We treat vineyards against mildew for growers, and we build our own field equipment. We need a tractor-carried implement that passes down an alley and shines UV-C light at 254 nm on the vines to its left and right, so that growers spray less. We will build 60 a year, and aim for €20,000 each in parts and labour.

Our narrow tractors can't be altered. They offer:
- a rear linkage to ISO 730 category 1: lower pins 22 mm with shoulders 683 mm apart, top pin 19 mm, 460 mm above them
- a power take-off at 540 rpm, ISO 500 type 1, 35 mm with six splines
- half-inch couplers to ISO 7241-A, up to 210 bar
- a 12 V socket to DIN 9680, 25 A

Crews work at night in dew, rain and dust, for four hours without a stop, over uneven ground. The driver must match the light to the row width and foliage height from the seat. He will touch posts now and then, and the implement should yield rather than break. Opening the equipment must put the light out. In the yard, people must be able to move it without a tractor.

| Need | Target or limit |
|---|---|
| Time that each leaf is lit, at 4 km/h | at least 0.6 s |
| Height of the lit band | at least 500 mm |
| Lower edge of the band above ground | settable from 600 to 850 mm |
| Lit face from the alley's middle, each side | settable from 550 to 850 mm |
| Overall width, drawn in | at most 1,300 mm |
| Mass | at most 450 kg |
| Light equipment | 3.5 kW at 230 V |

## Design

**How much lamp, and which way round**

At 4 km/h the machine covers 1.11 m/s, so 0.6 s of light needs 667 mm of lit length. I make the window 790 mm long with one 30 mm mullion: 760 / 1,111 = 0.68 s. Its height is 576 mm, which is twelve lamps at 48 mm pitch.

The lamps could stand upright. Then 790 mm at the same pitch takes sixteen per side, with sixteen holders and ballasts. Lying level, twelve do. The price is that one dark lamp leaves a weak stripe along the row, so a power meter warns the driver when the lamps draw 100 W too little. The 24 lamps of 127 W take 3.05 kW. With ballast losses and fans I allow 15.2 A at 230 V, which is 3.5 kW.

Ordinary glass stops 254 nm, and a quartz pane of this size doesn't fit the cost aim. The window therefore stays open behind a guard of 4 mm stainless wires, and the lamps wear shatter sleeves. Dew and rain will get in, so a folded tray divides each panel: lamps and aluminium reflectors in front, ballasts and distribution board behind. Both bays drain through the floor.

The housing is 2 mm aluminium 5052, laser cut, folded and TIG welded. Steel of that thickness weighs 15.7 kg/m² against 5.4, and all of it would hang on the arms. A moulded housing would need a large tool for 120 pieces a year.

**Moving the panels**

The tractor's linkage could raise the light by the 250 mm asked for. But that takes the wheels off the ground and runs the drive shaft at about 19 degrees (250 mm over some 710 mm between its crosses). I give the panels a lift of their own instead, with 450 mm of travel. The window's lower edge then moves from 512 to 962 mm.

Sideways, each panel needs a slide. I choose 450 mm of stroke, and want 280 mm of arm still held at full reach. Drawn in, 730 mm of arm lies inboard of a guide mouth that is 345 mm from the centre. Two arms in line would collide, so two 80 mm guide tubes lie side by side, one behind the other, and each arm passes the middle when drawn in.

The arm is 60 x 60 x 4 in S355. Panel and hanger weigh about 44 kg by estimate and hang 525 mm outside the mouth: 432 N x 0.525 m = 227 N m. Threefold for bumps, over a section modulus of 14.5 cm³, that is 47 MPa, and the arm's own weight adds about 10. The arm runs on four polyethylene pads 5.6 mm thick. In the 72 mm bore they leave 72 - 60 - 11.2 = 0.8 mm of play before paint.

The left panel's centre is 305 mm ahead of its arm, which twists it with 132 N m. Pads that bear some 20 mm off centre take 1.6 kN each, and at a friction of 0.3 the drag reaches 1.9 kN. The cylinder pulls with 2.4 kN at 26 bar on 942 mm². That is enough, though not by much on dusty pads.

Electric actuators would avoid hoses. But lifting with 5 kN at 40 mm/s is 200 W, and a screw at 40% efficiency would draw 42 A from a 25 A socket. So I use oil, with three identical cylinders of 40 mm bore, 20 mm rod and 450 mm stroke. The lift gives 5 kN at 40 bar; the moving mass is about 173 kg by estimate, or 1.7 kN. Taken as a 20 mm rod over its full 1,080 mm, the extended cylinder buckles at about 14 kN. Over-centre valves on the barrels are the brakes, and the pistons' ends are the stops.

The carriage has two columns around two mast rails. A narrow web holds each rail off its post, which leaves a groove on both sides for polyethylene blocks. The load hangs behind the lift cylinder and presses the lower end of the carriage forward, so acetal rollers run on the rails' backs and take that push.

Each panel hangs on a post that is pinned in a sleeve, with four positions 80 mm apart. The top one raises the light band by 80 mm. In the two lower ones the panel could reach the legs or tyres, so a switch on each hanger makes the controller stop the lift 160 mm up. They therefore bring no lower light.

**Power, linkage and wheels**

Four hours at 3.5 kW is 14 kWh, well over 100 kg of batteries. A bought alternator with a step-up gearbox weighs about 53 kg and never runs flat. At 1:5.6, 540 rpm becomes 3,024 rpm, or 50.4 Hz. The power take-off gives 3,500 / 56.5 = 62 N m plus losses, against a gearbox rated at 10 kW. The set sits low between the columns.

Lifted at the 450 kg limit, with its centre some 750 mm behind the lower pins, the machine pulls the top link with 4.4 x 750 / 460 = 7.2 kN. The head posts alone, 60 x 60 x 3, would see about 167 MPa, and twice that over a bump, which is close to yield. Two 8 mm stays lead the pull down to a cross tube and see about 16 MPa.

In work the machine rolls on four pneumatic wheels rated at 200 kg each. The top pin has a slot of 30 mm each way, which lets the wheels follow the ground by 3.7 degrees. The wheels don't swivel, so the driver lifts the machine to turn. They also let people push it about the yard, and two pockets under the chassis take a forklift's tines.

At 60 a year the frame is sawn hollow section and laser-cut plate, welded in a jig and powder coated. Pins are turned from tempered bar.

**Cables, safety and the order of work**

One hybrid cable goes to each panel and hangs in a loop. The reach hoses run down the left column and form a U behind the alternator, which takes up the lift. The hoses are rated for 210 bar, in case the return is left uncoupled. Both cover switches, the switch of the cabinet's lid and both stop buttons lie in both channels of a safety relay, which cuts valves, lamps and panel supply. Without its switch the lid could come off with the lamps lit. A 12 mm post welded to the lid reaches 127.5 mm in and holds the switch on the back wall closed. A 30 mA breaker guards the mains.

The shop mounts legs and wheels on the chassis, then the generator, mast, braces and carriage. The pads go in as a cartridge and the arms after them. Hangers, finished panels and the cabinet follow. Blocks come out through windows in the columns, and lamps from the front once the guard and their keeper are off.

**Check**

- Time lit: met, 0.68 s. The guard's wires shade part of the light, so the dose on the leaf is to be tested.
- Band height: met, 576 mm.
- Lower edge: met, 512 to 962 mm, and 592 to 1,042 in the top hole. In the lowest hole it ends at 802 mm, so for the full span the pin belongs in a higher one.
- Lit face: met, 494 to 944 mm from the middle, set from the cab like the lift.
- Width drawn in: met, 1,152 mm over the axle ends.
- Mass: to be tested. It is rated at 437 kg, the sum of its pieces. That is an estimate without cables, hoses and oil, so it goes on the scales once the changes below are in.
- Light equipment: met by design, 3.5 kW at 230 V.
- Four hours without a stop, in rain and dust: to be tested. Six fans cool each panel.
- Uneven ground: not shown. The top pin's slot allows 3.7 degrees of pitch, but the frame is rigid. Standing on two diagonal wheels, it puts 437 / 2 = 219 kg on each, above their 200 kg. It needs wheels with a higher rating, unless a sum shows that the linkage and the tyres' give share the load.
- Tractor interfaces: met, at the standards' sizes: lower pins 22 mm with shoulders 683 mm apart, top pin 19 mm, 460 mm above them, a yoke for the 35 mm shaft with six splines, half-inch couplers on 210 bar hoses, and a 7.5 A fuse in the plug for the 25 A socket.
- Light out on opening: missed in part. The back covers and the cabinet's lid have switches, but the window frames have none. Nothing senses a person in front of the open window; there is only a warning lamp. Each frame needs a switch in both channels of the relay; a type that bears rain and UV-C, and a place for it, have to be worked out. Each side also needs a sensor there that puts the light out when a person comes near; which kind tells people from vines at night has to be tested. If none does, lit rows and the ones beside them must be closed to people.
- Moving without a tractor: met on hard, level ground, where 437 kg at a rolling resistance of 3% take about 130 N to push, but by hand only straight ahead or back; to turn it takes a forklift. The wheels have no brake, so on a slope the machine is chocked. Chocks don't help while people push it, so on a slope only a forklift may move it.
- Yielding to posts: missed. The valves let an arm go at 3 kN, and dusty pads can add 1.9 kN. A post caught at the lower fender, 844 mm below the rubber mounts, would load a row of them with 3 x 844 / 120 = 21 kN, so the mounts would fail first. With the panel in its lowest hole, a post at its front end would bend the left arm in two directions, with levers of 1,382 and 810 mm: 3 x 2,192 / 14.5 = 454 MPa, which is past yield. Soft mounts are my trade for the lamps' life. Each hanger needs a breakaway joint that lets the panel swing clear, still held, before mounts or arm are overloaded. It must also put the light out, since a panel knocked back at its front end turns its window toward the driver. Its release load has to be worked out, above what bumps put on the joint and below what the mounts bear. Whether its weight and that of the frames' switches, the sensors, any stronger wheels, cables, hoses and oil fit into the 13 kg left under the limit isn't shown yet. What hangs on the arms also adds to the drag on their pads, where the cylinder has 2.4 - 1.9 = 0.5 kN to spare.
- Cost: not costed. Parts and labour have to be added up against the €20,000 before release. Stock sections, folded sheet without tooling, three equal cylinders, the bought generator set and the open window serve it.

The model that follows has no frame switches, sensors for people or breakaway joints yet, and can't be released before they are in and the wheels' load is settled.

design.py (build123d, millimetres) builds the pieces and their assembly, and ends with product, the parts list, where each made piece names the folder of its shop programs. Its other words: bodies: what moves as one, the first standing still; joins: how the copies of a body hold; joints: a tree, each at 0 in the pose drawn; stops: copies that meet at the end of a range; couples: gears, screws, belts and cables; rolls: how it runs on the floor; cables: drawn only; order: each copy with the way it comes from, and how far; show: about six seconds of the product at work; along: threaded on before the wire is fixed; yearly: how many are made in a year; spec: the ratings, loads, sizes and flows of such a product; drives: what moves each axis; tools: tool points with their payload; unit: two parts of one bought reducer or screw; harnesses: wires and cables with their ends, holds and runs, cut to length. Part 1 of 5:

FILE: design.py
"""Tractor-carried UV-C implement for vineyards: two lamp panels on a hydraulic lift and two reach slides, fed by a generator on the power take-off.
x points right, y toward the tractor, z up; y = 0 is the back of the mast rails."""

import math
from collections import defaultdict
from functools import cache

from build123d import *


# Stock sections: width, height, wall
CHASSIS_TUBE, POST_TUBE, RAIL_TUBE, WEB_TUBE = (80, 60, 4), (60, 60, 3), (60, 40, 4), (20, 30, 2)
LEG_TUBE, BRACE_TUBE, GUIDE_TUBE, ARM_TUBE = (50, 50, 4), (30, 30, 3), (80, 80, 4), (60, 60, 4)
LINK_TUBE, SLEEVE_TUBE, FOOT_TUBE = (60, 100, 4), (70, 70, 4), (60, 40, 2)
CRUSH_TUBE = {10: (16, 2.5), 12: (18, 2.5)}  # welded in and dressed flush where a bolt of that size passes a hollow section
CLEAR = {3: 3.4, 4: 4.5, 5: 5.5, 6: 6.6, 8: 9, 10: 11, 12: 13.5}  # clearance holes by thread
CLINCH_HOLE, STANDOFF_HOLE, PILOT = {4: 5.4, 5: 6.4}, {3: 4.2, 5: 7.1}, 3.2  # clinch nuts, press-in standoffs, 4.2 tapping screws
BUSH_D, BUSH_LEN = 16, 14  # gives an M10 thread its length in a tube's wall; welded in and dressed flush
EDGE_BREAK = 0.3  # brushed on the blanks of the larger sheet and tube pieces that hands meet (small ones are tumbled); brushed=False gives the piece as cut
FOAM, SPACER_D = 1.5, 8  # a gasket's free thickness over its fitted one, and the spacers that stop it there

# Wheels and legs
TYRE_D, TYRE_W, RIM_D, TRACK = 330, 126, 152, 1010
LEG_REACH, LEG_SLOPE, LEG_Y = 270, 40, (-150, 535)
PAD_SIZE, PAD_PITCH, PAD_T, FLANGE_T = (120, 130), (70, 94), 15, 12
AXLE_D, HUB_LEN, BEARING_D, BEARING_W, DISC_T = 25, 80, 52, 15, 4  # 6205-2RS bearings
BALL_D, BALL_CIRCLE = 8, 39

# Chassis and headstock
CHASSIS_Z = round(TYRE_D / 2 + LEG_REACH * math.sin(math.radians(LEG_SLOPE)), 2)
DECK = CHASSIS_Z + CHASSIS_TUBE[1] / 2
CHASSIS_W, BEAM_Y, MID_Y = 650, (-160, 840), 320  # front beam and middle tube
POCKET_X, POCKET = 190, (180, 50, 560)
HUB_START = TRACK / 2 - HUB_LEN / 2 - (CHASSIS_W / 2 + PAD_T + FLANGE_T - DISC_T)  # along the stub axle
HITCH_SPAN, HITCH_Y, HITCH_Z, HITCH_MAST, LOWER_PIN_D, TOP_PIN_D, CLEVIS = 683, 950, 450, 460, 22, 19, 46  # ISO 730 category 1
HEAD_X, HEAD_TOP, HITCH_T, TOP_LINK_T, SHELF_T, SHELF_PITCH = 150, 1000, 12, 10, 10, 120
STAY_Z, STAY_END, STAY_T, STAY_LAP, PARK_Z, PARK_T = 850, 56, 8, 45, 930, 6
TOP_FLOAT = 30  # the top pin's travel each way in its slot, which lets the wheels follow the ground by 3.7 degrees
REST_Y, REST_W, REST_T, REST_RISE, REST_LUG_T, REST_PLAY, REST_FOLD = 832, 90, 4, 22, 8, 0.25, 104  # folding rest of the uncoupled drive shaft

# Generator set
ALTERNATOR_Z, ALTERNATOR_Y, ALTERNATOR_LEN, ALTERNATOR_D, END_COVER = 745, -90, 420, 270, (300, 64)
FEET_X, FEET_Y, FEET_DROP, BEARER_BOLT_X = 122, (-20, 180), 160, 66
GEAR_DROP, GEAR_LEN, GEAR_RATIO, GEAR_BOLTS = 125, 150, 5.6, (118, (0, 60, 120, 180))
PTO_D, GUARD_BOLTS = 35, (92, (30, 150, 270))  # ISO 500 type 1, six splines
ROTOR_D, ROTOR_KEY, BOND_X = 30, (8, 3), -25  # shaft end with its DIN 6885 key; the earth lead to the chassis
SPIGOT = (110, 5)  # centres the gearbox on the alternator

# Mast and braces
MAST_X, MAST_TOP, RAIL_FOOT, POST_TOP, CAP_FOOT = 207, 2010, 560, 1928, 1912
POST_Y = RAIL_TUBE[1] + WEB_TUBE[1] + POST_TUBE[1] / 2
POST_FRONT, POST_FOOT = POST_Y + POST_TUBE[1] / 2, DECK + PAD_T + FLANGE_T
RAIL_BOLTS = [630 + 310 * k for k in range(5)]
BRIDGE_Z, LIFT_Y = 1030, 190  # seat of the lift cylinder
BRACE_X, BRACE_TOP, BRACE_LEN, BRACE_LEAN, BRACE_BLOCK = 275, 1815, 1560, 25.5, 35
BRACE_TIE_Z = 1220
SPEED_CLIP_X, TIE_CLIP_X, FEED_CLIP_X, POST_CLIP_Z = -171, (-224, 176), 86, (820, 780)  # studs of cable clips
BRACE_TIE_Y = POST_FRONT + BRACE_BLOCK / 2 + (BRACE_TOP - BRACE_TIE_Z) * math.tan(math.radians(BRACE_LEAN))
HOOD_X, HOOD_Y, HOOD = -55, 345, (400, 137, 140)
VALVE, VALVE_Z, VALVE_BOLTS, VALVE_SOCKET_X, VALVE_PITCH, PORT_GAP = (310, 80, 70), 82, (170, 56), -120, 90, 24

# Lift carriage
LIFT, GUIDE_Z, GUIDE_LEN, GUIDE_Y = 450, 1650, 690, {1: -70, -1: -150}  # by side: 1 right, -1 left
CHEEK_T, CHEEK_GAP = 4, 64
COLUMN_TOP = GUIDE_Z - GUIDE_TUBE[1] / 2
COLUMN_BACK = [(-163, 0), (-82, -245), (-60, -1130)]  # y, and z from the column's top
COLUMN_FRONT = [(-20, -1130), (84, -1050), (84, -250), (15, -90), (15, 0)]
BLOCK, BLOCK_Y, BLOCK_Z = (29.2, 60, 25.5), 55, (1050, 640)  # slide blocks reach through windows in the cheeks into the rails' grooves
BLOCK_COVER, BLOCK_STUDS, THRUST_DISC = (32, 116, 8), 84, (20, 3)
ROLLER_D, ROLLER_Z = 50, {"upper": 1240, "lower": 592}  # the load hangs behind the cylinder and presses the lower pair on the rails
ROLLER_Y = -ROLLER_D / 2
STRIP_LEN, STRIP_W, STRIP_T, STRIP_RELIEF = 280, 60, 5.6, (22, 1)  # wear pads line the guides' mouths and bear beside the arm's corners; 0.8 of play takes its coat and the tubes' scatter
STRIP_LIP, KEEPER_T, KEEPER_LUG, KEEPER_BOLTS = 8, 5, (60, 12, 20), 44
PAD_SCREW_X = (90, 300)
COLUMN_CLIPS = ((0, 0.85), (1, 0.14))  # leg of the column's back, and share of its length
BEAM_CLIPS = (165, -60)

# Cylinders, arms and hangers
BORE, ROD_D, BARREL_D, STROKE, CLOSED, EYE_W, PIN_D = 40, 20, 50, 450, 630, 20, 16
LUG_T, LUG_GAP, LUG_RISE, LUG_SCREW = 8, 21, 40, (16, -24)
CHECK_VALVE_X, CHECK_VALVE_TOP, POINTER_BOSSES = 280, 78, (370, 520)
HANGER_X, HANGER_Y, REACH_IN, ARM_LEN, BUFFER_LEN, EYE_X = 620, 75, 200, 780, 32, 645
HEAD_FRONT, HEAD_Z = 150, (1580, 1690)
SLEEVE_Z, PIN_Z, RATTLE_Z = (1580, 1825), 1802, (1620, 1760)  # anti-rattle screws
HANGER_TOP, HOLE_PITCH, DROP, RAISE = 2005, 80, 160, 80
PIN_HOLE = 16.5
OVERRUN = 3  # the hanger's travel past its last hole before the gussets meet the sleeve
PIN_SAG = (PIN_HOLE - PIN_D) / 2  # the hanger rests on its pin, and the pin in the sleeve
STOP_Z = SLEEVE_Z[1] + DROP + 8  # the head of an M10 cap screw meets the sleeve
FOOT_Z, FOOT_LEN, PADDLE_T = 1292, 600, 10
FOOT_DRAIN = 10  # lets rain out of the hanger into the open foot
MOUNT_D, MOUNT_H, MOUNT_U, MOUNT_ROWS = 40, 30, 335, (-95, 25)  # rubber mounts; their rows from the hanger toward the vines
SWITCH_AT, SWITCH_D, SWITCH_GAP, VANE = (54, 1478), 18, 4, (32, 1460, 1604)  # a switch in the gusset sees a vane on the sleeve in the two upper holes only
LIFT_SENSOR, DRAW_WIRE = (44, 60, 70), (LUG_GAP / 2 + LUG_T / 2, 56)  # draw-wire sensor on the lift cylinder; its wire's place from the rod

# Lamp panel, in its own frame: u along it toward the fans, w up, v from its back toward the vines
PANEL_X, PANEL_Y, PANEL_Z = 550, 155, 860
SKIN, DEPTH, HALF_H, FACE_U, BACK_U, CORNER_U = 2, 138, 390, 528, 610, 495
CREASE_W, CHINE_W, BEVEL_U, BEVEL_V, EDGE_V = 315, -325, 505, 118, 1.2
WINDOW, WINDOW_W, MULLION, OPENING, FRAME = (790, 576), -60, 30, (880, 584), (1000, 644)
FRAME_SCREWS = [(u, WINDOW_W + w) for u in (-320, 0, 320) for w in (-308, 308)] + [(u, WINDOW_W + w) for u in (-485, 485) for w in (-270, 0, 270)]
COVER_SCREWS = [(u, w) for u in (-450, -150, 150, 450) for w in (-376, 376)] + [(u, w) for u in (-585, 506) for w in (-205, 195)]
RIM_T, SEAL_T, COVER_T, WIRE_D, VISOR_T = 3, 2, 1.5, 4, 3
LOUVRE, LOUVRE_PITCH, LOUVRE_COUNT, LOUVRE_W = (76, 14, 6), (128, 32), (8, 4), 298
FAN, FAN_PITCH, FAN_COUNT, FAN_HOLES, FAN_WALL = (92, 25), 100, 6, 82.5, (526, 106)  # the wall's back edge in u, its front edge in v
FAN_W = [-5 + FAN_PITCH * (k - (FAN_COUNT - 1) / 2) for k in range(FAN_COUNT)]
LAMP_LEN, LAMP_D, LAMP_COUNT, LAMP_PITCH, LAMP_V, LAMP_RAIL_U, GROMMET_D = 843, 19, 12, 48, 94, 408, 25
LAMP_U, LAMP_ROOM = -3, 4  # a lamp's middle, and the room at its free end for its length's tolerance and for frost
LAMP_W = [WINDOW_W + LAMP_PITCH * (k - (LAMP_COUNT - 1) / 2) for k in range(LAMP_COUNT)]
TRAY_U, TRAY_V, MIRROR_T, MIRROR_LEN, MIRROR_LAMPS = 446, 70, 0.5, 800, 4
MIRROR_SCREWS = (680, LAMP_PITCH * (MIRROR_LAMPS - 1))
MIRROR_W = [WINDOW_W + k * MIRROR_LAMPS * LAMP_PITCH for k in (-1, 0, 1)]
RAIL_SCREW_U, RAIL_SCREW_W, RAIL_FOOT_U = 431, (-240, 0, 240), 439  # screws of the lamp keeper
HOLDER_D, HOLDER_BACK = 22, 12  # the lamp sockets sit in the tray's end wall
GROMMET_FLANGE, KEEPER_SKIN = 32, 1.5
DRAIN_D, DRAINS = 8, [(u, v) for u in (-420, -210, 0, 210, 420) for v in (18, 92)] + [(u, 92) for u in (-475, 475)]  # in the floor of the lamp bay and of the dry bay
BALLAST, BALLAST_U, BALLAST_HOLES, BALLAST_PORT = (330, 39, 28), -235, 350, 17
BALLAST_W = [w + LAMP_PITCH / 2 for w in LAMP_W]
BUS_BOARD, BUS_AT, BUS_HOLES, STANDOFF_H, BOARD_T = (90, 640), (170, -36), (76, 96, 2, 7), 10, 2  # distribution board
COVER_POSTS, COVER_POST_D = [(-30, LAMP_W[5]), (-30, LAMP_W[10])], 12  # welded into the tray and dressed flush
BALLAST_TERMINAL_X, FAN_TERMINAL_X = 37, -37  # on the distribution board
FAN_TERMINAL_Y = [2 * LAMP_PITCH * k - 216 for k in range(FAN_COUNT)]
UV_PROBE, HEAT_PROBE, COVER_SWITCH = (0, LAMP_W[-2]), (-115, 265), (45, 266)  # the UV probe looks through its reflector at a lamp
PANEL_EARTH, BOARD_EARTH, TRAY_BOND, COVER_EARTH = (100, 275), (255, 285), (280, 250), (260, 160)  # earth studs
SOCKET_U, SOCKET_V, BRACKET_U, BRACKET_W, BRACKET_T = 462, 50, 413, 90, 6
SWITCH_SOCKET_V = 18
HANGER_V = HANGER_X - PANEL_X
FENDER_D, FENDER_U, FENDER_LEG, FENDER_BEND, FENDER_R = 20, 530, 120, 45, 60
FENDER_TOP, FENDER_LOW = (438, 146), (-432, 152)  # w, v

# Cabinet, in its own frame: x to the right as seen from the tractor, y up, z toward the lid
CABINET, CABINET_Y, CABINET_T = (400, 490, 200), 790, 1.5
CABINET_Z = HEAD_TOP + SHELF_T + MOUNT_H + CABINET[1] / 2
BUTTON_Y, BUTTON_X = 160, {"Warning lamp": 165, "Stop button": 55, "Main switch": -35, "Reset button": -110}
LID_SCREWS = [(x, y) for x in (-187, 187) for y in (-200, 0, 200)] + [(0, y) for y in (-232, 232)]
PLATE, PLATE_Y, PLATE_Z, PLATE_SCREWS = (340, 330), -50, 14, (280, 250)
DIN_Y, DIN_LEN = 15, 330
CONTROL_BOARD, CONTROL_AT, CONTROL_HOLES = (230, 90), (0, -160), (110, 80, 3, 2)
FLOOR_Z, FLOOR_SOCKETS = 110, {1: 95, -1: -95}
FLOOR_GLANDS = {"feed": (-90, 160, 20), "speed": (-62, 110, 12), "valves": (-31, 110, 16), "lift": (0, 110, 12), "supply": (30, 110, 12), "cab": (61, 110, 16)}  # x, z, thread
CONTROL_PLUGS = {  # reference, place on the board and nets
    "left": ("J5", -86, -31, ["AUX", "UV_L", "T_L", "HIGH_L", "COVER_A", "S12", "GND", "COVER_B", "S22"]),
    "speed": ("J9", -56, -31, ["AUX", "GND", "SPEED"]),
    "valves": ("J3", -28, -31, ["Y1", "Y2", "Y3", "Y4", "Y5", "Y6", "VSAFE"]),
    "lift": ("J11", 0, -31, ["AUX", "GND", "LIFT"]),
    "supply": ("J1", 18, -31, ["BAT", "GND"]),
    "cab": ("J2", 46, -31, ["AUX", "GND", "CANH", "CANL", "STOP_A", "CAB_A", "STOP_B", "CAB_B"]),
    "right": ("J4", 86, -31, ["AUX", "UV_R", "T_R", "HIGH_R", "CAB_A", "COVER_A", "GND", "CAB_B", "COVER_B"]),
    "buttons": ("J7", -84, 31, ["S11", "STOP_A", "S21", "STOP_B", "S12", "START", "VK2", "COIL2"]),
    "meter": ("J12", -10, 31, ["RS_A", "RS_B", "GND"]),
    "coils": ("J8", 26, 31, ["VK1", "COIL1", "START", "BACK", "VK2", "COIL2", "BACK", "S34"]),
    "relay": ("J6", 80, 31, ["+12V", "AUX", "GND", "VSAFE", "VK1", "S34", "VK2", "S11", "S12", "S21", "S22"]),
}
CABINET_EARTH, CABINET_BOND, LID_EARTH = (-170, 135), (110, 135), (110, 135)  # earth studs
LID_SWITCH, LID_POST_D = (-83, 190), 12  # a post on the lid holds the switch on the back wall closed
TRUNK_Y, SWITCH_BLOCK = -90, (44, 50, 40)
PLATE_CLIPS = {"left clip": ((-159, -135), (1, 0)), "clip": ((-70, TRUNK_Y + 14), (0, -1)), "right clip": ((159, -135), (-1, 0))}  # screw, and the way to the loop

BUNDLE_D, HOSES_D, CABLE_D, LEAD_D, WIDE_LEAD_D, FEED_D, LOOM_D, THIN_LOOM_D = 31, 28, 12, 7, 8.5, 11.8, 7, 5.5
HOSE_D, HOSE_BEND = {5: 11, 10: 16.5}, {5: 30, 10: 60}  # by nominal bore

X, Y, Z = Vector(1, 0, 0), Vector(0, 1, 0), Vector(0, 0, 1)
STANDING = (Align.CENTER, Align.CENTER, Align.MIN)
SIDES = {1: "right", -1: "left"}


# ---------------------------------------------------------------- features


def grid(dx, dy, nx=2, ny=2, centre=(0, 0)):
    return [(centre[0] + dx * (i - (nx - 1) / 2), centre[1] + dy * (j - (ny - 1) / 2)) for i in range(nx) for j in range(ny)]


def circled(radius, angles):
    return [(radius * math.cos(math.radians(a)), radius * math.sin(math.radians(a))) for a in angles]


def block(x0, x1, y0, y1, z0, z1, corner=0, mode=Mode.ADD):
    with BuildSketch(Plane.XY.offset(z0)) as plan:
        with Locations(((x0 + x1) / 2, (y0 + y1) / 2)):
            RectangleRounded(x1 - x0, y1 - y0, corner) if corner else Rectangle(x1 - x0, y1 - y0)
    extrude(plan.sketch, z1 - z0, mode=mode)


def boss(starts, way, d, length, mode=Mode.ADD):
    with Locations(*[Plane(Vector(start), z_dir=way) for start in starts]):
        Cylinder(d / 2, length, align=STANDING, mode=mode)


def drill(starts, way, d, depth):
    boss(starts, way, d, depth, Mode.SUBTRACT)


def hexagon(flats, z0, z1, mode=Mode.ADD):
    with BuildSketch(Plane.XY.offset(z0)) as plan:
        RegularPolygon(flats / 2, 6, major_radius=False)
    extrude(plan.sketch, z1 - z0, mode=mode)


def turned(*profile, mode=Mode.ADD):
    """A body of revolution about Z from (diameter, z) corners."""
    with BuildSketch(Plane.XZ) as half:
        Polygon(*[(d / 2, z) for d, z in profile], align=None)
    revolve(half.sketch, Axis.Z, mode=mode)


def shaft(first, second=()):
    """A solid turned piece from its profiles, each of which starts at an end face."""
    corners = [*first, *second[::-1]]
    turned((0, corners[0][1]), *corners, (0, corners[-1][1]))


def tube(section, length):
    """Cold-formed hollow section along Z from 0."""
    w, h, wall = section
    with BuildSketch() as ring:
        RectangleRounded(w, h, 2 * wall)
        RectangleRounded(w - 2 * wall, h - 2 * wall, wall, mode=Mode.SUBTRACT)
    extrude(ring.sketch, length)


def plate(t, *corners):
    """A flat plate on z = 0; a corner's third number is its radius."""
    with BuildSketch() as outline:
        Polygon(*[c[:2] for c in corners], align=None)
        for c in corners:
            if len(c) > 2:
                fillet(outline.vertices().sort_by_distance(c[:2])[0], c[2])
    extrude(outline.sketch, t)


def break_edges(faces):
    """Along the outline and the openings of a sheet's faces or a tube's ends; round holes stay as cut."""
    chamfer([edge for face in faces for edge in face.edges() if not edge.is_closed], EDGE_BREAK)


def folded(t, r, *walls, only=None, brushed=False):
    """Sheet metal from the corners of its walls, with bends of inside radius r. The first wall runs anticlockwise, with the metal behind it;
    each further wall starts with the edge that it is bent on. Where walls meet without a bend, a seam is left for welding.
    A housing of several pieces lists all its walls, and only says which of them are this piece."""
    sides = lambda wall: list(zip(wall, wall[1:] + wall[:1]))
    walls, bends, only = [[Vector(p) for p in wall] for wall in walls], [], only or range(len(walls))
    for child, wall in enumerate(walls[1:], 1):
        edge = wall[1] - wall[0]
        parent, k, side = next((i, k, b - a) for i in range(child) for k, (a, b) in enumerate(sides(walls[i])) if (a in wall[:2] or b in wall[:2]) and edge.cross(b - a).length < 0.01)
        if side.dot(edge) > 0:
            wall[:] = [wall[1], wall[0], *wall[:1:-1]]
        if parent in only and child in only:
            bends.append((parent, k, child))
    normals = [sum((a.cross(b) for a, b in sides(wall)), Vector()).normalized() for wall in walls]
    fold = lambda i, j, along: math.atan2(normals[i].cross(normals[j]).dot(along), normals[i].dot(normals[j]))
    flats = []
    for i, wall in enumerate(walls):
        lines, cut = [], []
        for a, b in sides(wall):
            along, setback, bent = (b - a).normalized(), 0, False
            for j in (j for j, other in enumerate(walls) if any((c == b or d == a) and (c - d).normalized() == along for c, d in sides(other))):
                angle = fold(i, j, along)
                bent = any({i, j} == {p, c} for p, _, c in bends)
                setback = (r * bent + t * (angle > 0)) * math.tan(abs(angle) / 2) + 0.3 * (j in only and not bent)
            lines.append((a + normals[i].cross(along) * setback, along))
            cut.append(not bent)
        flats.append([p + d * ((q - p).cross(e).dot(normals[i]) / d.cross(e).dot(normals[i])) for (p, d), (q, e) in zip(lines[-1:] + lines, lines)])
        if i in only:
            sheet = Solid.extrude(Face(Wire.make_polygon(flats[i])), -normals[i] * t)
            middles = [(a + b) / 2 - normals[i] * depth for (a, b), free in zip(sides(flats[i]), cut) if free for depth in (0, t)]
            add(sheet.chamfer(EDGE_BREAK, None, [e for e in sheet.edges() if e @ 0.5 in middles]) if brushed and middles else sheet)
    for parent, k, child in bends:
        (a, b), n = sides(flats[parent])[k], normals[parent]
        along = (b - a).normalized()
        a, b = a + along * max(0, (flats[child][1] - a).dot(along)), b + along * min(0, (flats[child][0] - b).dot(along))
        angle = fold(parent, child, along)
        axis = Axis(a - n * (r + t), along) if angle > 0 else Axis(a + n * r, -along)
        revolve(Face(Wire.make_polygon([a, b, b - n * t, a - n * t])), axis, abs(math.degrees(angle)))


def profiled(t, r, length, *corners, brushed=False):
    """A folded strip, centred along Z, through (x, y) corners; the metal lies to the left of the line."""
    folded(t, r, *[[(*a, length / 2), (*a, -length / 2), (*b, -length / 2), (*b, length / 2)] for a, b in zip(corners, corners[1:])], brushed=brushed)


# ---------------------------------------------------------------- chassis, legs and headstock

SIDE_RAIL_LEN = BEAM_Y[1] - BEAM_Y[0] - CHASSIS_TUBE[0]
CROSS_LEN = CHASSIS_W - 2 * CHASSIS_TUBE[0]
LEG_TAIL, LEG_NOSE = 50, 35
BEARER_Y, BEARER_H = (BEAM_Y[0] + MID_Y) / 2, ALTERNATOR_Z - FEET_DROP - DECK
PARK_HOLES, PARK_STRAP = (50, 100), 23


def chassis_tube(length, bolted):
    with BuildPart() as part:
        tube(CHASSIS_TUBE, length)
        if bolted:
            drill([(0, -30, length / 2 + s * BEARER_BOLT_X) for s in SIDES], Y, CRUSH_TUBE[12][0], 60)
    return part.part


def make_rear_beam():
    return chassis_tube(CHASSIS_W, True)


def make_front_beam():
    return chassis_tube(CHASSIS_W, False)


def make_side_rail():
    return chassis_tube(SIDE_RAIL_LEN, False)


def make_cross_tube():
    return chassis_tube(CROSS_LEN, True)


def make_mast_beam():
    return chassis_tube(CROSS_LEN, False)


def round_tube(d, wall, length):
    with BuildPart() as part:
        Cylinder(d / 2, length, align=STANDING)
        Hole(d / 2 - wall)
    return part.part


def make_beam_sleeve():
    return round_tube(*CRUSH_TUBE[12], CHASSIS_TUBE[1])


def make_post_sleeve():
    return round_tube(*CRUSH_TUBE[10], POST_TUBE[1])


def make_brace_sleeve():
    return round_tube(*CRUSH_TUBE[12], BRACE_TUBE[0])


def make_rail_bush():
    return round_tube(BUSH_D, (BUSH_D - 10) / 2, BUSH_LEN)


def make_stop_bush():
    return make_rail_bush()


def make_fork_pocket(brushed=True):
    w, h, length = POCKET
    with BuildPart() as part:
        profiled(3, 3, length, (-w / 2, 0), (-w / 2, -h), (w / 2, -h), (w / 2, 0), brushed=brushed)
    return part.part


def bolting_plate(t, hole):
    with BuildPart() as part:
        with BuildSketch():
            RectangleRounded(*PAD_SIZE, 12)
            with GridLocations(*PAD_PITCH, 2, 2):
                Circle(hole / 2, mode=Mode.SUBTRACT)
        extrude(amount=t)
    return part.part


def make_tapped_pad():
    return bolting_plate(PAD_T, 12)


def make_flange():
    return bolting_plate(FLANGE_T, CLEAR[12])


def make_leg():
    with BuildPart() as part:
        tube(LEG_TUBE, LEG_TAIL + LEG_REACH + LEG_NOSE)
        drill([(0, -25, LEG_TAIL + LEG_REACH)], Y, AXLE_D, 50)
    return part.part


def make_axle_disc():
    with BuildPart() as part:
        Cylinder(40, DISC_T, align=STANDING)
        Hole(AXLE_D / 2 + 0.1)
    return part.part


AXLE_BAR, AXLE_COLLAR, AXLE_NOSE = 32, DISC_T + LEG_TUBE[1], HUB_START + HUB_LEN - 3
AXLE_ROOT = [(AXLE_D - 2.2, 0), (AXLE_D - 0.2, 1), (AXLE_D - 0.2, AXLE_COLLAR), (AXLE_BAR, AXLE_COLLAR)]
AXLE_END = [(16, AXLE_NOSE + 34), (20, AXLE_NOSE + 32), (20, AXLE_NOSE), (AXLE_D - 2, AXLE_NOSE), (AXLE_D, AXLE_NOSE - 1), (AXLE_D, HUB_START), (AXLE_BAR, HUB_START)]  # M20, then the bearing seat


def make_stub_axle():
    with BuildPart() as part:
        shaft(AXLE_ROOT, AXLE_END)
    return part.part


def bush(outside, bore, length, lead):
    with BuildPart() as part:
        Cylinder(outside / 2, length, align=STANDING)
        chamfer(part.edges().filter_by(GeomType.CIRCLE), lead)
        Hole(bore / 2)
    return part.part


HUB_SPACER = (32, 3, HUB_LEN - 2 * BEARING_W)  # tube, wall, length


def make_hub_spacer():
    return round_tube(*HUB_SPACER)


def make_head_post():
    with BuildPart() as part:
        tube(POST_TUBE, HEAD_TOP - DECK)
    return part.part


def make_head_tie():
    with BuildPart() as part:
        tube(POST_TUBE, 2 * HEAD_X - POST_TUBE[0])
    return part.part


def make_head_stay(brushed=True):
    """Leads the top link's pull from a head post down to the cross tube. It laps on the post's outer wall, which takes the pull in its own plane."""
    run, rise, half = BEAM_Y[1] - POST_TUBE[1] / 2 + STAY_LAP - MID_Y, STAY_Z - DECK, STAY_END / 2
    with BuildPart() as part:
        plate(STAY_T, (-half, 0), (half, 0), (run, rise - half), (run, rise + half), (run - 6, rise + half), (-half, 6))
        if brushed:
            break_edges(part.faces().filter_by(Plane.XY))
    return part.part


def make_shelf():
    with BuildPart() as part:
        block(-35, 35, -85, 85, 0, SHELF_T, 8)
        drill(grid(0, SHELF_PITCH, 1, 2), Z, 10, SHELF_T)
    return part.part


def make_hitch_plate():
    y, z = HITCH_Y - BEAM_Y[1], HITCH_Z - CHASSIS_Z
    with BuildPart() as part:
        plate(HITCH_T, (-120, -36, 8), (50, -36, 10), (y + 36, z - 20, 20), (y + 36, z + 36, 30), (y - 40, z + 36, 20), (-120, 36, 8))
        drill([(y, z)], Z, 20.5, HITCH_T)
    return part.part


def make_top_link_plate():
    reach = HITCH_Y - BEAM_Y[1]
    nose = reach + TOP_FLOAT + 32
    with BuildPart() as part:
        plate(TOP_LINK_T, (30, -30), (nose, -30, 25), (nose, 36, 25), (20, 62, 10), (-24, 62, 8), (-24, 30), (30, 30))
        with BuildSketch():
            with Locations((reach, 0)):
                SlotCenterToCenter(2 * TOP_FLOAT, TOP_PIN_D + 0.4)
        extrude(amount=TOP_LINK_T, mode=Mode.SUBTRACT)
    return part.part


REST_SEAT = ALTERNATOR_Z - GEAR_DROP - DECK - REST_RISE  # from its pivot to the shaft's axis


def make_rest_lug():
    with BuildPart() as part:
        plate(REST_LUG_T, (-24, -REST_RISE), (24, -REST_RISE), (17, 17, 12), (-17, 17, 12))
        drill([(0, 0)], Z, 10, REST_LUG_T)
    return part.part


def make_shaft_rest():
    """Its pivot is the X axis. Upright, the foot of its web stands on the beam and the shaft's weight keeps it there; it folds backward for work."""
    half, web, r = REST_W / 2, 16, GUARD_TUBE / 2 + 0.5
    top = REST_SEAT - 20
    with BuildPart() as part:
        folded(REST_T, REST_T, [(-half, web, -REST_RISE), (half, web, -REST_RISE), (half, web, top), (-half, web, top)],
               [(half, web, top), (half, web, -REST_RISE), (half, web - 10, -REST_RISE), (half, -16, -10), (half, -16, 20), (half, -2, top)])
        drill([(0, web - 10, REST_SEAT + 0.5)], Y, 2 * r, 20)
        drill([(half - 10, 0, 0)], X, 10.5, 20)
    return part.part


LOWER_COLLAR = HITCH_SPAN / 2 - CHASSIS_W / 2 - HITCH_T
LOWER_LINCH, TOP_LINCH, LINCH_D = LOWER_COLLAR + 44, CLEVIS + 2 * TOP_LINK_T + 7.5, 10
LOWER_SHANK = [(16, -40), (20, -38), (20, 0), (34, 0), (34, LOWER_COLLAR)]
LOWER_JOURNAL = [(16, LOWER_LINCH + 16), (LOWER_PIN_D, LOWER_LINCH + 11), (LOWER_PIN_D, LOWER_COLLAR), (33, LOWER_COLLAR)]
TOP_PIN = [(14, TOP_LINCH + 17), (TOP_PIN_D, TOP_LINCH + 12), (TOP_PIN_D, 0), (27, 0), (27, -8)]


def make_lower_pin():
    with BuildPart() as part:
        shaft(LOWER_SHANK, LOWER_JOURNAL)
        drill([(-15, 0, LOWER_LINCH)], X, LINCH_D + 0.2, 30)
    return part.part


def make_top_pin():
    with BuildPart() as part:
        shaft(TOP_PIN)
        drill([(-15, 0, TOP_LINCH)], X, LINCH_D + 0.2, 30)
    return part.part


def make_parking_plate():
    with BuildPart() as part:
        plate(PARK_T, (0, -22), (125, -22, 15), (125, 22, 15), (0, 22))
        drill([(x, 0) for x in PARK_HOLES], Z, 21, PARK_T)
        with BuildSketch():  # for the strap round parked hoses and leads
            with Locations(*grid(16, 0, 2, 1, (PARK_STRAP, 0))):
                SlotOverall(18, 6, rotation=90)
        extrude(amount=PARK_T, mode=Mode.SUBTRACT)
    return part.part


def make_bearer(brushed=True):
    web, foot, seat = 95, (MID_Y - BEAM_Y[0]) / 2 + 20, (FEET_Y[1] - FEET_Y[0]) / 2 + 40
    with BuildPart() as part:
        folded(4, 4, [(web, -foot, 0), (web, foot, 0), (web, foot, 40), (web, seat, BEARER_H - 40), (web, seat, BEARER_H - 4), (web, -seat, BEARER_H - 4), (web, -seat, BEARER_H - 40), (web, -foot, 40)],
               [(web, -foot, 0), (web, foot, 0), (45, foot, 0), (45, -foot, 0)],
               [(web, seat, BEARER_H - 4), (web, -seat, BEARER_H - 4), (142, -seat, BEARER_H - 4), (142, seat, BEARER_H - 4)], brushed=brushed)
        drill([(web, y, 100) for y in (-120, 0, 120)], -X, 90, 4)
        drill([(BEARER_BOLT_X, y - BEARER_Y, 0) for y in (BEAM_Y[0], MID_Y)], Z, CLEAR[12], 4)
        drill([(FEET_X, y - BEARER_Y, BEARER_H) for y in FEET_Y], -Z, CLEAR[12], 4)
    return part.part


# ---------------------------------------------------------------- mast and braces

BRIDGE_LEN, BRACE_END, BLOCK_LEN = 2 * MAST_X + POST_TUBE[0], 20, 80
HOSE_ARM_CLIP = (-255, 20)
HOOD_CLIP, ROOF_CLIP, RECEIVER_AT = (-178, 40), (40, 110), (-130, 105)


def mast_tube(section, foot, top, hole):
    with BuildPart() as part:
        tube(section, top - foot)
        drill([(0, -section[1] / 2, z - foot) for z in RAIL_BOLTS], Y, hole, section[1])
    return part.part


def make_mast_post():
    return mast_tube(POST_TUBE, POST_FOOT, POST_TOP, CRUSH_TUBE[10][0])


def make_mast_web():
    return mast_tube(WEB_TUBE, RAIL_FOOT, CAP_FOOT, CLEAR[10])


def make_mast_rail():
    with BuildPart() as part:
        tube(RAIL_TUBE, MAST_TOP - RAIL_FOOT)
        drill([(0, RAIL_TUBE[1] / 2, z - RAIL_FOOT) for z in RAIL_BOLTS], -Y, BUSH_D, 10)
    return part.part


CAP_BACK = RAIL_TUBE[1] + 1 - POST_Y
CAP_RIDGE, CAP_EAVE = Vector(0, CAP_BACK + 14, MAST_TOP - CAP_FOOT - 2), Vector(0, 31, 22)


def make_mast_cap():
    with BuildPart() as part:
        plate(3, (CAP_BACK, 0, 3), (CAP_EAVE.Y, 0, 3), (CAP_EAVE.Y, CAP_EAVE.Z), (CAP_RIDGE.Y, CAP_RIDGE.Z), (CAP_BACK, CAP_RIDGE.Z))
    return part.part


def make_cap_roof():
    with BuildPart() as part:
        block(-POST_TUBE[0] / 2 - 3, POST_TUBE[0] / 2 + 3, 0, round((CAP_EAVE - CAP_RIDGE).length), 0, 3, 2)
    return part.part


def make_mast_gusset():
    with BuildPart() as part:
        plate(8, (6, 0), (32, 0), (32, 8), (6, 110), (0, 110), (0, 6))
    return part.part


def make_mast_bridge():
    return chassis_tube(BRIDGE_LEN, False)


def make_brace_block():
    with BuildPart() as part:
        Box(BRACE_BLOCK, BRACE_BLOCK, BLOCK_LEN, align=STANDING)
        drill([(0, 0, BLOCK_LEN)], -Z, 12, 24)
        drill([(0, 0, BLOCK_LEN)], -Z, 10.2, 30)
    return part.part


def make_brace():
    with BuildPart() as part:
        tube(BRACE_TUBE, BRACE_LEN + 2 * BRACE_END)
        break_edges(part.faces().filter_by(Plane.XY))
        drill([(-15, 0, BRACE_END + z) for z in (0, BRACE_LEN)], X, CRUSH_TUBE[12][0], 30)
    return part.part


def make_brace_tie():
    with BuildPart() as part:
        tube(BRACE_TUBE, 2 * BRACE_X - BRACE_TUBE[0])
    return part.part


BRACE_WAY = Vector(0, math.sin(math.radians(BRACE_LEAN)), -math.cos(math.radians(BRACE_LEAN)))
BRACE_HEAD = Vector(0, POST_FRONT + BRACE_BLOCK / 2, BRACE_TOP)
BRACE_FOOT = BRACE_HEAD + BRACE_WAY * BRACE_LEN


def make_brace_lug():
    with BuildPart() as part:
        plate(PAD_T, (-40, DECK - BRACE_FOOT.Z), (40, DECK - BRACE_FOOT.Z), (18, 22, 14), (-18, 22, 14))
        drill([(0, 0)], Z, 12, PAD_T)
    return part.part


def make_valve_hood(brushed=True):
    """Its wall stands on y = 0 and its roof reaches forward."""
    w, h, deep, floor = HOOD[0] / 2, HOOD[1], HOOD[2], round(BRACE_TIE_Y - HOOD_Y) + 8
    with BuildPart() as part:
        folded(3, 3, [(-w, 0, 0), (w, 0, 0), (w, 0, h), (-w, 0, h)], [(w, 0, h), (-w, 0, h), (-w, deep, h), (w, deep, h)],
               [(w, 0, 0), (-w, 0, 0), (-w, floor, 0), (w, floor, 0)], brushed=brushed)
        block(-100, 140, 34, 66, 0, 3, 10, Mode.SUBTRACT)  # the hoses come up through the floor
        drill([(x, 0, z) for x, z in grid(*VALVE_BOLTS, centre=(0, VALVE_Z))], Y, CLEAR[8], 3)
        drill([(VALVE_SOCKET_X, 0, VALVE_Z)], Y, 34, 3)
        drill([(*RECEIVER_AT, h)], -Z, 12.5, 3)
    return part.part


def make_hose_arm(brushed=True):
    y, z = HOSE_ARM_CLIP
    with BuildPart() as part:
        plate(6, (30, 0), (30, 30, 8), (y - 35, z + 30, 12), (y - 35, 6, 12), (-40, 6), (-30, 0))
        if brushed:
            break_edges(part.faces().filter_by(Plane.XY))
    return part.part


# ---------------------------------------------------------------- lift carriage

LIFT_BASE = BRIDGE_Z + CHASSIS_TUBE[1] / 2 + LUG_RISE


def column_clip(leg, share):
    """A clip's seat on a column's back: its place, the way out from it, and the way down the column."""
    a, b = (Vector(0, *p) for p in COLUMN_BACK[leg:leg + 2])
    down = (b - a).normalized()
    return a + (b - a) * share, down.cross(X), down


def make_column_cheek(brushed=True):
    with BuildPart() as part:
        plate(CHEEK_T, *COLUMN_BACK, *[(*p, 20) for p in COLUMN_FRONT[:-1]], COLUMN_FRONT[-1])
        if brushed:
            break_edges(part.faces().filter_by(Plane.XY))
        for z in BLOCK_Z:
            x, y = BLOCK[0] / 2 + 0.2, BLOCK[1] / 2 + 0.2
            block(BLOCK_Y - x, BLOCK_Y + x, z - COLUMN_TOP - y, z - COLUMN_TOP + y, 0, CHEEK_T, 2, Mode.SUBTRACT)
        drill([(ROLLER_Y, z - COLUMN_TOP) for z in ROLLER_Z.values()], Z, 12.5, CHEEK_T)
    return part.part


def make_column_back(brushed=True):
    half = CHEEK_GAP / 2
    with BuildPart() as part:
        folded(CHEEK_T, 4, *[[(half, *a), (-half, *a), (-half, *b), (half, *b)] for a, b in zip(COLUMN_BACK, COLUMN_BACK[1:])], brushed=brushed)
    return part.part


def make_guide_tube():
    """z = 0 is the end that the arm comes out of; through the holes, screws take up the side play."""
    with BuildPart() as part:
        tube(GUIDE_TUBE, GUIDE_LEN)
        break_edges(part.faces().filter_by(Plane.XY))
        drill([(-40, 0, GUIDE_LEN / 2 - x) for x in PAD_SCREW_X], X, CLEAR[12], 10)
    return part.part


def make_lift_horn(brushed=True):
    """From the front guide tube's lower front corner to the lift cylinder's rod eye."""
    y, z = LIFT_Y - GUIDE_Y[1] - 40, LIFT_BASE + CLOSED - COLUMN_TOP
    with BuildPart() as part:
        nose = y + DRAW_WIRE[1] + 12
        plate(LUG_T, (0, 0), (-72, 0), (-72, -14, 5), (30, -30, 20), (y + 22, z - 24, 15), (nose, z - 12, 8), (nose, z + 12, 8), (y + 22, z + 24, 20), (y - 30, z + 24, 20), (0, 72))
        if brushed:
            break_edges(part.faces().filter_by(Plane.XY))
        drill([(y, z)], Z, PIN_D + 0.3, LUG_T)
        drill([(y + DRAW_WIRE[1], z)], Z, 8, LUG_T)
    return part.part


def make_cylinder_lug():
    with BuildPart() as part:
        plate(LUG_T, (-12, -LUG_RISE), (44, -LUG_RISE), (12, 20, 12), (-20, 20, 15), (-20, -14, 10))
        drill([(0, 0)], Z, PIN_D + 0.3, LUG_T)
        drill([LUG_SCREW], Z, 6, LUG_T)
    return part.part


PIN_GRIP, CLIP_GROOVE = LUG_GAP + 2 * LUG_T + 4.3, (12, 1.35)  # for a DIN 6799 12 clip; a shim ring under it is picked to suit the welded lugs
CYLINDER_PIN = [(PIN_D - 2, PIN_GRIP + 6), (PIN_D - 0.1, PIN_GRIP + 5), (PIN_D - 0.1, 0), (24, 0), (24, -5)]


def make_cylinder_pin():
    with BuildPart() as part:
        shaft(CYLINDER_PIN)
        d, wide = CLIP_GROOVE
        turned((d, PIN_GRIP), (PIN_D, PIN_GRIP), (PIN_D, PIN_GRIP + wide), (d, PIN_GRIP + wide), mode=Mode.SUBTRACT)
    return part.part


BLOCK_LEAD, BLOCK_HOLE, BLOCK_SEAT = 2, THRUST_DISC[0] - 0.1, THRUST_DISC[1]


def make_slide_block():
    with BuildPart() as part:
        Box(*BLOCK, align=STANDING)
        chamfer(part.edges().filter_by(Axis.Z), BLOCK_LEAD)
        drill([(0, 0, BLOCK[2])], -Z, BLOCK_HOLE, BLOCK_SEAT)
    return part.part


def make_thrust_disc():
    """Spreads the adjusting screw's push on the block."""
    with BuildPart() as part:
        Cylinder(THRUST_DISC[0] / 2, THRUST_DISC[1], align=STANDING)
    return part.part


def make_block_cover():
    w, h, t = BLOCK_COVER
    with BuildPart() as part:
        block(-w / 2, w / 2, -h / 2, h / 2, 0, t, 8)
        drill([(0, 0)], Z, 12, t)
        drill(grid(0, BLOCK_STUDS, 1, 2), Z, COVER_STUD[2] + 0.5, t)
    return part.part


ROLLER, ROLLER_SLEEVE = (ROLLER_D, 20, CHEEK_GAP - 1.5, 2), (19.8, 12.5, CHEEK_GAP - 0.5, 0.5)  # the bolt draws the cheeks on to the sleeve


def make_roller():
    return bush(*ROLLER)


def make_roller_sleeve():
    return bush(*ROLLER_SLEEVE)


LIP_H = STRIP_T + GUIDE_TUBE[2] - 0.3
STRIP_FACE = GUIDE_TUBE[0] / 2 - GUIDE_TUBE[2] - STRIP_T  # from the arm's axis
LIP_SCREW = STRIP_FACE + 5.1
KEEPER_BOLT_Z = GUIDE_TUBE[1] / 2 + KEEPER_LUG[1] / 2


def make_wear_pad():
    """Its running face is z = 0; it reaches along X from the guide's mouth, before which its lip stands."""
    w, (wide, deep) = STRIP_W / 2, STRIP_RELIEF
    with BuildPart() as part:
        block(-STRIP_LIP, STRIP_LEN, -w, w, 0, STRIP_T)
        block(-STRIP_LIP, 0, -w, w, 0, LIP_H)
        block(-STRIP_LIP, STRIP_LEN, -wide / 2, wide / 2, 0, deep, mode=Mode.SUBTRACT)
        drill([(-STRIP_LIP, 0, LIP_SCREW - STRIP_FACE)], X, PILOT, STRIP_LIP - 2)
    return part.part


def make_pad_keeper():
    """Carries a guide's four pads, and shuts their lips in against the tube's end."""
    w, h, bore = GUIDE_TUBE[0] / 2 + 7, GUIDE_TUBE[1] / 2 + KEEPER_LUG[1] + 3, ARM_TUBE[0] / 2 + 1
    with BuildPart() as part:
        block(-w, w, -h, h, 0, KEEPER_T, 8)
        block(-bore, bore, -bore, bore, 0, KEEPER_T, 6, Mode.SUBTRACT)
        drill(grid(KEEPER_BOLTS, 2 * KEEPER_BOLT_Z), Z, CLEAR[6], KEEPER_T)
        with BuildSketch():  # notches for the screws in the pads' lips
            for angle in (0, 90):
                SlotCenterToCenter(2 * LIP_SCREW, CLEAR[4], rotation=angle)
        extrude(amount=KEEPER_T, mode=Mode.SUBTRACT)
    return part.part


def make_keeper_lug():
    with BuildPart() as part:
        Box(*KEEPER_LUG, align=STANDING)
        drill(grid(KEEPER_BOLTS, 0, 2, 1), Z, 6, KEEPER_LUG[2])
    return part.part


# ---------------------------------------------------------------- arms and hangers

HANGER_FOOT = FOOT_Z + FOOT_TUBE[1] / 2
HANGER_HOLES = [PIN_Z - PIN_SAG + HOLE_PITCH * k for k in range(-3, 3)]
LINK_LEN = {s: HANGER_Y - SLEEVE_TUBE[1] / 2 - (GUIDE_Y[s] - ARM_TUBE[0] / 2 - 5) for s in SIDES}
SCALE_LEN, SCALE_RISE, SCALE_H = 540, 52, 20
SCALE_TICKS = [(70 + 25 * k, 12 if k % 2 == 0 else 7) for k in range(STROKE // 25 + 1)]  # place and length
TICK_W, TICK_DEPTH = 0.2, 0.3


def make_arm():
    with BuildPart() as part:
        tube(ARM_TUBE, ARM_LEN)
    return part.part


def head_link(side):
    with BuildPart() as part:
        tube(LINK_TUBE, LINK_LEN[side])
    return part.part


def make_right_link():
    return head_link(1)


def make_left_link():
    return head_link(-1)


def head_cheek(side, brushed):
    back, front, high = -SLEEVE_TUBE[1] / 2 - LINK_LEN[side], HEAD_FRONT - HANGER_Y, HEAD_Z[1] - HEAD_Z[0]
    with BuildPart() as part:
        block(back, front, 0, high, 0, 4, 5)
        if brushed:
            break_edges(part.faces().filter_by(Plane.XY))
    return part.part


def make_right_cheek(brushed=True):
    return head_cheek(1, brushed)


def make_left_cheek(brushed=True):
    return head_cheek(-1, brushed)


def tube_cap(section):
    x, y = section[0] / 2 - 1, section[1] / 2 - 1
    with BuildPart() as part:
        block(-x, x, -y, y, 0, 3, 7)
    return part.part


def make_link_cap():
    return tube_cap(LINK_TUBE)


def make_hanger_cap():
    return tube_cap(ARM_TUBE)


def make_sleeve():
    with BuildPart() as part:
        tube(SLEEVE_TUBE, SLEEVE_Z[1] - SLEEVE_Z[0])
        drill([(-35, 0, PIN_Z + PIN_SAG - SLEEVE_Z[0])], X, PIN_HOLE, 70)
        drill([(0, 35, z - SLEEVE_Z[0]) for z in RATTLE_Z], -Y, CLEAR[12], 10)
    return part.part


BUFFER = (72, 72, 6, 14)


def make_buffer():
    w, h, wall, corner = BUFFER
    with BuildPart() as part:
        with BuildSketch():
            RectangleRounded(w, h, corner)
            RectangleRounded(w - 2 * wall, h - 2 * wall, corner - wall, mode=Mode.SUBTRACT)
        extrude(amount=BUFFER_LEN)
    return part.part


def scale_strip(hand, brushed):
    """Its engraved ticks face the driver and show how far the arm is out."""
    top = SCALE_RISE + SCALE_H
    corners = [(-17, -34, 6), (27, -34, 6), (27, 18, 10), (56, SCALE_RISE, 10), (SCALE_LEN, SCALE_RISE, 4), (SCALE_LEN, top, 4), (44, top, 20), (-17, 14, 10)]
    with BuildPart() as part:
        plate(3, *[(hand * x, y, r) for x, y, r in corners])
        if brushed:
            break_edges(part.faces().filter_by(Plane.XY))
        drill([(0, 0)], Z, PIN_D + 0.5, 3)
        drill([(hand * LUG_SCREW[0], LUG_SCREW[1])], Z, CLEAR[6], 3)
        with BuildSketch(Plane.XY.offset(3)):
            for x, long in SCALE_TICKS:
                with Locations((hand * x, top - SCALE_H / 2)):
                    Rectangle(TICK_W, long)
        extrude(amount=-TICK_DEPTH, mode=Mode.SUBTRACT)
    return part.part


def make_right_scale(brushed=True):
    return scale_strip(1, brushed)


def make_left_scale(brushed=True):
    return scale_strip(-1, brushed)


POINTER_LEN, POINTER_SEAT = 230, 40


def make_pointer():
    with BuildPart() as part:
        profiled(2, 2, POINTER_LEN, (-28, 36), (-28, 0), (12, 0))
        drill([(0, 0, x - sum(POINTER_BOSSES) / 2) for x in POINTER_BOSSES], Y, CLEAR[6], 2)
    return part.part


def make_hanger():
    with BuildPart() as part:
        tube(ARM_TUBE, HANGER_TOP - HANGER_FOOT)
        break_edges(part.faces().filter_by(Plane.XY))
        drill([(-30, 0, z - HANGER_FOOT) for z in HANGER_HOLES], X, PIN_HOLE, 60)
        drill([(0, 30, STOP_Z - HANGER_FOOT)], -Y, BUSH_D, 10)
    return part.part


def make_hanger_foot():
    with BuildPart() as part:
        tube(FOOT_TUBE, FOOT_LEN)
        break_edges(part.faces().filter_by(Plane.XY))
        drill([(0, -FOOT_TUBE[1] / 2, FOOT_LEN / 2 + HANGER_Y - PANEL_Y)], Y, FOOT_DRAIN, FOOT_TUBE[1] / 2)
    return part.part

def make_hanger_gusset(brushed=True):
    rear, front = (PANEL_Y - HANGER_Y + s * (FOOT_LEN / 2 - 5) for s in (-1, 1))
    high = SLEEVE_Z[0] - RAISE - OVERRUN - HANGER_FOOT
    with BuildPart() as part:
        plate(3, (rear, -25, 4), (front, -25, 4), (front, 14, 6), (50, high, 8), (-42, high, 8), (rear, 6, 6))
        with BuildSketch():
            for toe, crown in ((rear, -30), (front, 30)):  # two fans of slots run from the post's shoulder to the foot
                for spread, spans in ((0.82, ((0.3, 0.56), (0.66, 0.92))), (0.5, ((0.42, 0.62), (0.73, 0.9))), (0.2, ((0.36, 0.58), (0.7, 0.9)))):
                    apex, heel = Vector(crown, high - 4), Vector(crown + (toe - crown) * spread, 0)
                    for start, end in spans:
                        SlotCenterPoint(apex + (heel - apex) * ((start + end) / 2), apex + (heel - apex) * end, 11 if toe < 0 else 14)
        extrude(amount=3, mode=Mode.SUBTRACT)
        drill([(SWITCH_AT[0], SWITCH_AT[1] - HANGER_FOOT)], Z, SWITCH_D + 0.5, 3)
        if brushed:
            break_edges(part.faces().filter_by(Plane.XY))
    return part.part


def make_vane():
    with BuildPart() as part:
        block(0, VANE[0], VANE[1] - SLEEVE_Z[0], VANE[2] - SLEEVE_Z[0], 0, 4, 2)
    return part.part


def make_paddle():
    with BuildPart() as part:
        inner, outer = MOUNT_ROWS[0] - 22, MOUNT_ROWS[1] + 22
        plate(PADDLE_T, (-24, -100, 5), (24, -100, 5), (outer, -24, 10), (outer, 22, 12), (inner, 22, 12), (inner, -22, 12))
        drill([(x, 0) for x in MOUNT_ROWS], Z, 10, PADDLE_T)
    return part.part


# ---------------------------------------------------------------- lamp panel

MOUNT_TOP = FOOT_Z - FOOT_TUBE[1] / 2 + MOUNT_H - PANEL_Z
BRACKET_BOLTS = 62
TRAY_LIP, NUT_PLATE = 360, (70, 90, 12)


def end_u(v):
    """How far the slanted end wall reaches at depth v."""
    return BACK_U - (BACK_U - FACE_U) * (v - EDGE_V) / (DEPTH - EDGE_V)


def inside_u(v):
    return end_u(v) - SKIN * math.hypot(1, (BACK_U - FACE_U) / (DEPTH - EDGE_V))


def chine_w(v):
    """The end wall's lower edge at depth v."""
    return CHINE_W - (HALF_H + CHINE_W) * (v - EDGE_V) / (DEPTH - EDGE_V)


FAN_BACK, FAN_FRONT = Vector(FAN_WALL[0], 0, 0), Vector(inside_u(FAN_WALL[1]), 0, FAN_WALL[1])
FAN_PLANE = Plane((FAN_BACK + FAN_FRONT) / 2, x_dir=FAN_BACK - FAN_FRONT, z_dir=(FAN_BACK - FAN_FRONT).cross(Y))
FAN_SCREWS = [(s * FAN_HOLES / 2, s * FAN_HOLES / 2) for s in SIDES]
GRILLE_RINGS, GRILLE_SLOT = (43, 33.5, 24), 7  # too narrow for a finger


def housing(piece, brushed):
    """Four walls each: the shell, the plain end, and the fan end, which stops short for the fan wall."""
    sill = lambda s: (s * FACE_U, -HALF_H, DEPTH)
    crease = lambda s: (s * FACE_U, CREASE_W, DEPTH)
    brow = lambda s: (s * BEVEL_U, HALF_H, BEVEL_V)
    back = lambda s, up: (s * CORNER_U, up * HALF_H, 0)
    high = lambda s, v=EDGE_V: (s * end_u(v), CREASE_W, v)
    low = lambda s, v=EDGE_V: (s * end_u(v), chine_w(v), v)
    cap = lambda s, v: [[crease(s), sill(s), low(s, v), high(s, v)], [sill(s), low(s), back(s, -1)], [high(s), crease(s), brow(s)], [brow(s), high(s), back(s, 1)]]
    folded(SKIN, SKIN, [sill(-1), sill(1), crease(1), crease(-1)], [crease(1), crease(-1), brow(-1), brow(1)], [brow(-1), brow(1), back(1, 1), back(-1, 1)],
           [sill(-1), sill(1), back(1, -1), back(-1, -1)], *cap(-1, EDGE_V), *cap(1, FAN_WALL[1]), only=range(4 * piece, 4 * piece + 4), brushed=brushed)


def make_end_cap(brushed=True):
    with BuildPart() as part:
        housing(1, brushed)
    return part.part


def make_fan_cap(brushed=True):
    with BuildPart() as part:
        housing(2, brushed)
    return part.part


def make_shell(brushed=True):
    with BuildPart() as part:
        housing(0, brushed)
        with BuildSketch(Plane.XY.offset(DEPTH)):
            with Locations((0, WINDOW_W)):
                RectangleRounded(*OPENING, 8)
            with Locations(*FRAME_SCREWS):
                Circle(CLINCH_HOLE[5] / 2)
        extrude(amount=-SKIN, mode=Mode.SUBTRACT)
        drill([(s * SOCKET_U, HALF_H, SOCKET_V) for s in SIDES], -Y, 20.5, SKIN)
        drill([(0, HALF_H, SWITCH_SOCKET_V)], -Y, 12.5, SKIN)
        drill([(u, -HALF_H, v) for u, v in DRAINS], Y, DRAIN_D, SKIN)
        drill([(s * BRACKET_U, HALF_H, HANGER_V) for s in SIDES], -Y, CLEAR[10], SKIN)
        drill([(u, HALF_H, v) for u, v in grid(2 * BRACKET_U, BRACKET_BOLTS, centre=(0, HANGER_V))], -Y, CLEAR[8], SKIN)
    return part.part


def grille_slots(brushed):
    """What is cut out for one fan's swirl grille, below z = 0."""
    with BuildPart() as grille:
        Box(FAN_PITCH, FAN_PITCH, SKIN, align=(Align.CENTER, Align.CENTER, Align.MAX))
        with BuildSketch():
            for radius in GRILLE_RINGS:
                Circle(radius)
                Circle(radius - GRILLE_SLOT, mode=Mode.SUBTRACT)
            with PolarLocations(27, 7):
                Rectangle(44, 3, rotation=35, mode=Mode.SUBTRACT)
        extrude(amount=-SKIN, mode=Mode.SUBTRACT)
        if brushed:
            chamfer([edge for slot in grille.faces().sort_by(Axis.Z)[-1].inner_wires() for edge in slot.edges()], EDGE_BREAK)
    with BuildPart() as slots:
        boss([(0, 0, 0)], -Z, FAN[0], SKIN)
        add(grille.part, mode=Mode.SUBTRACT)
    return slots.part
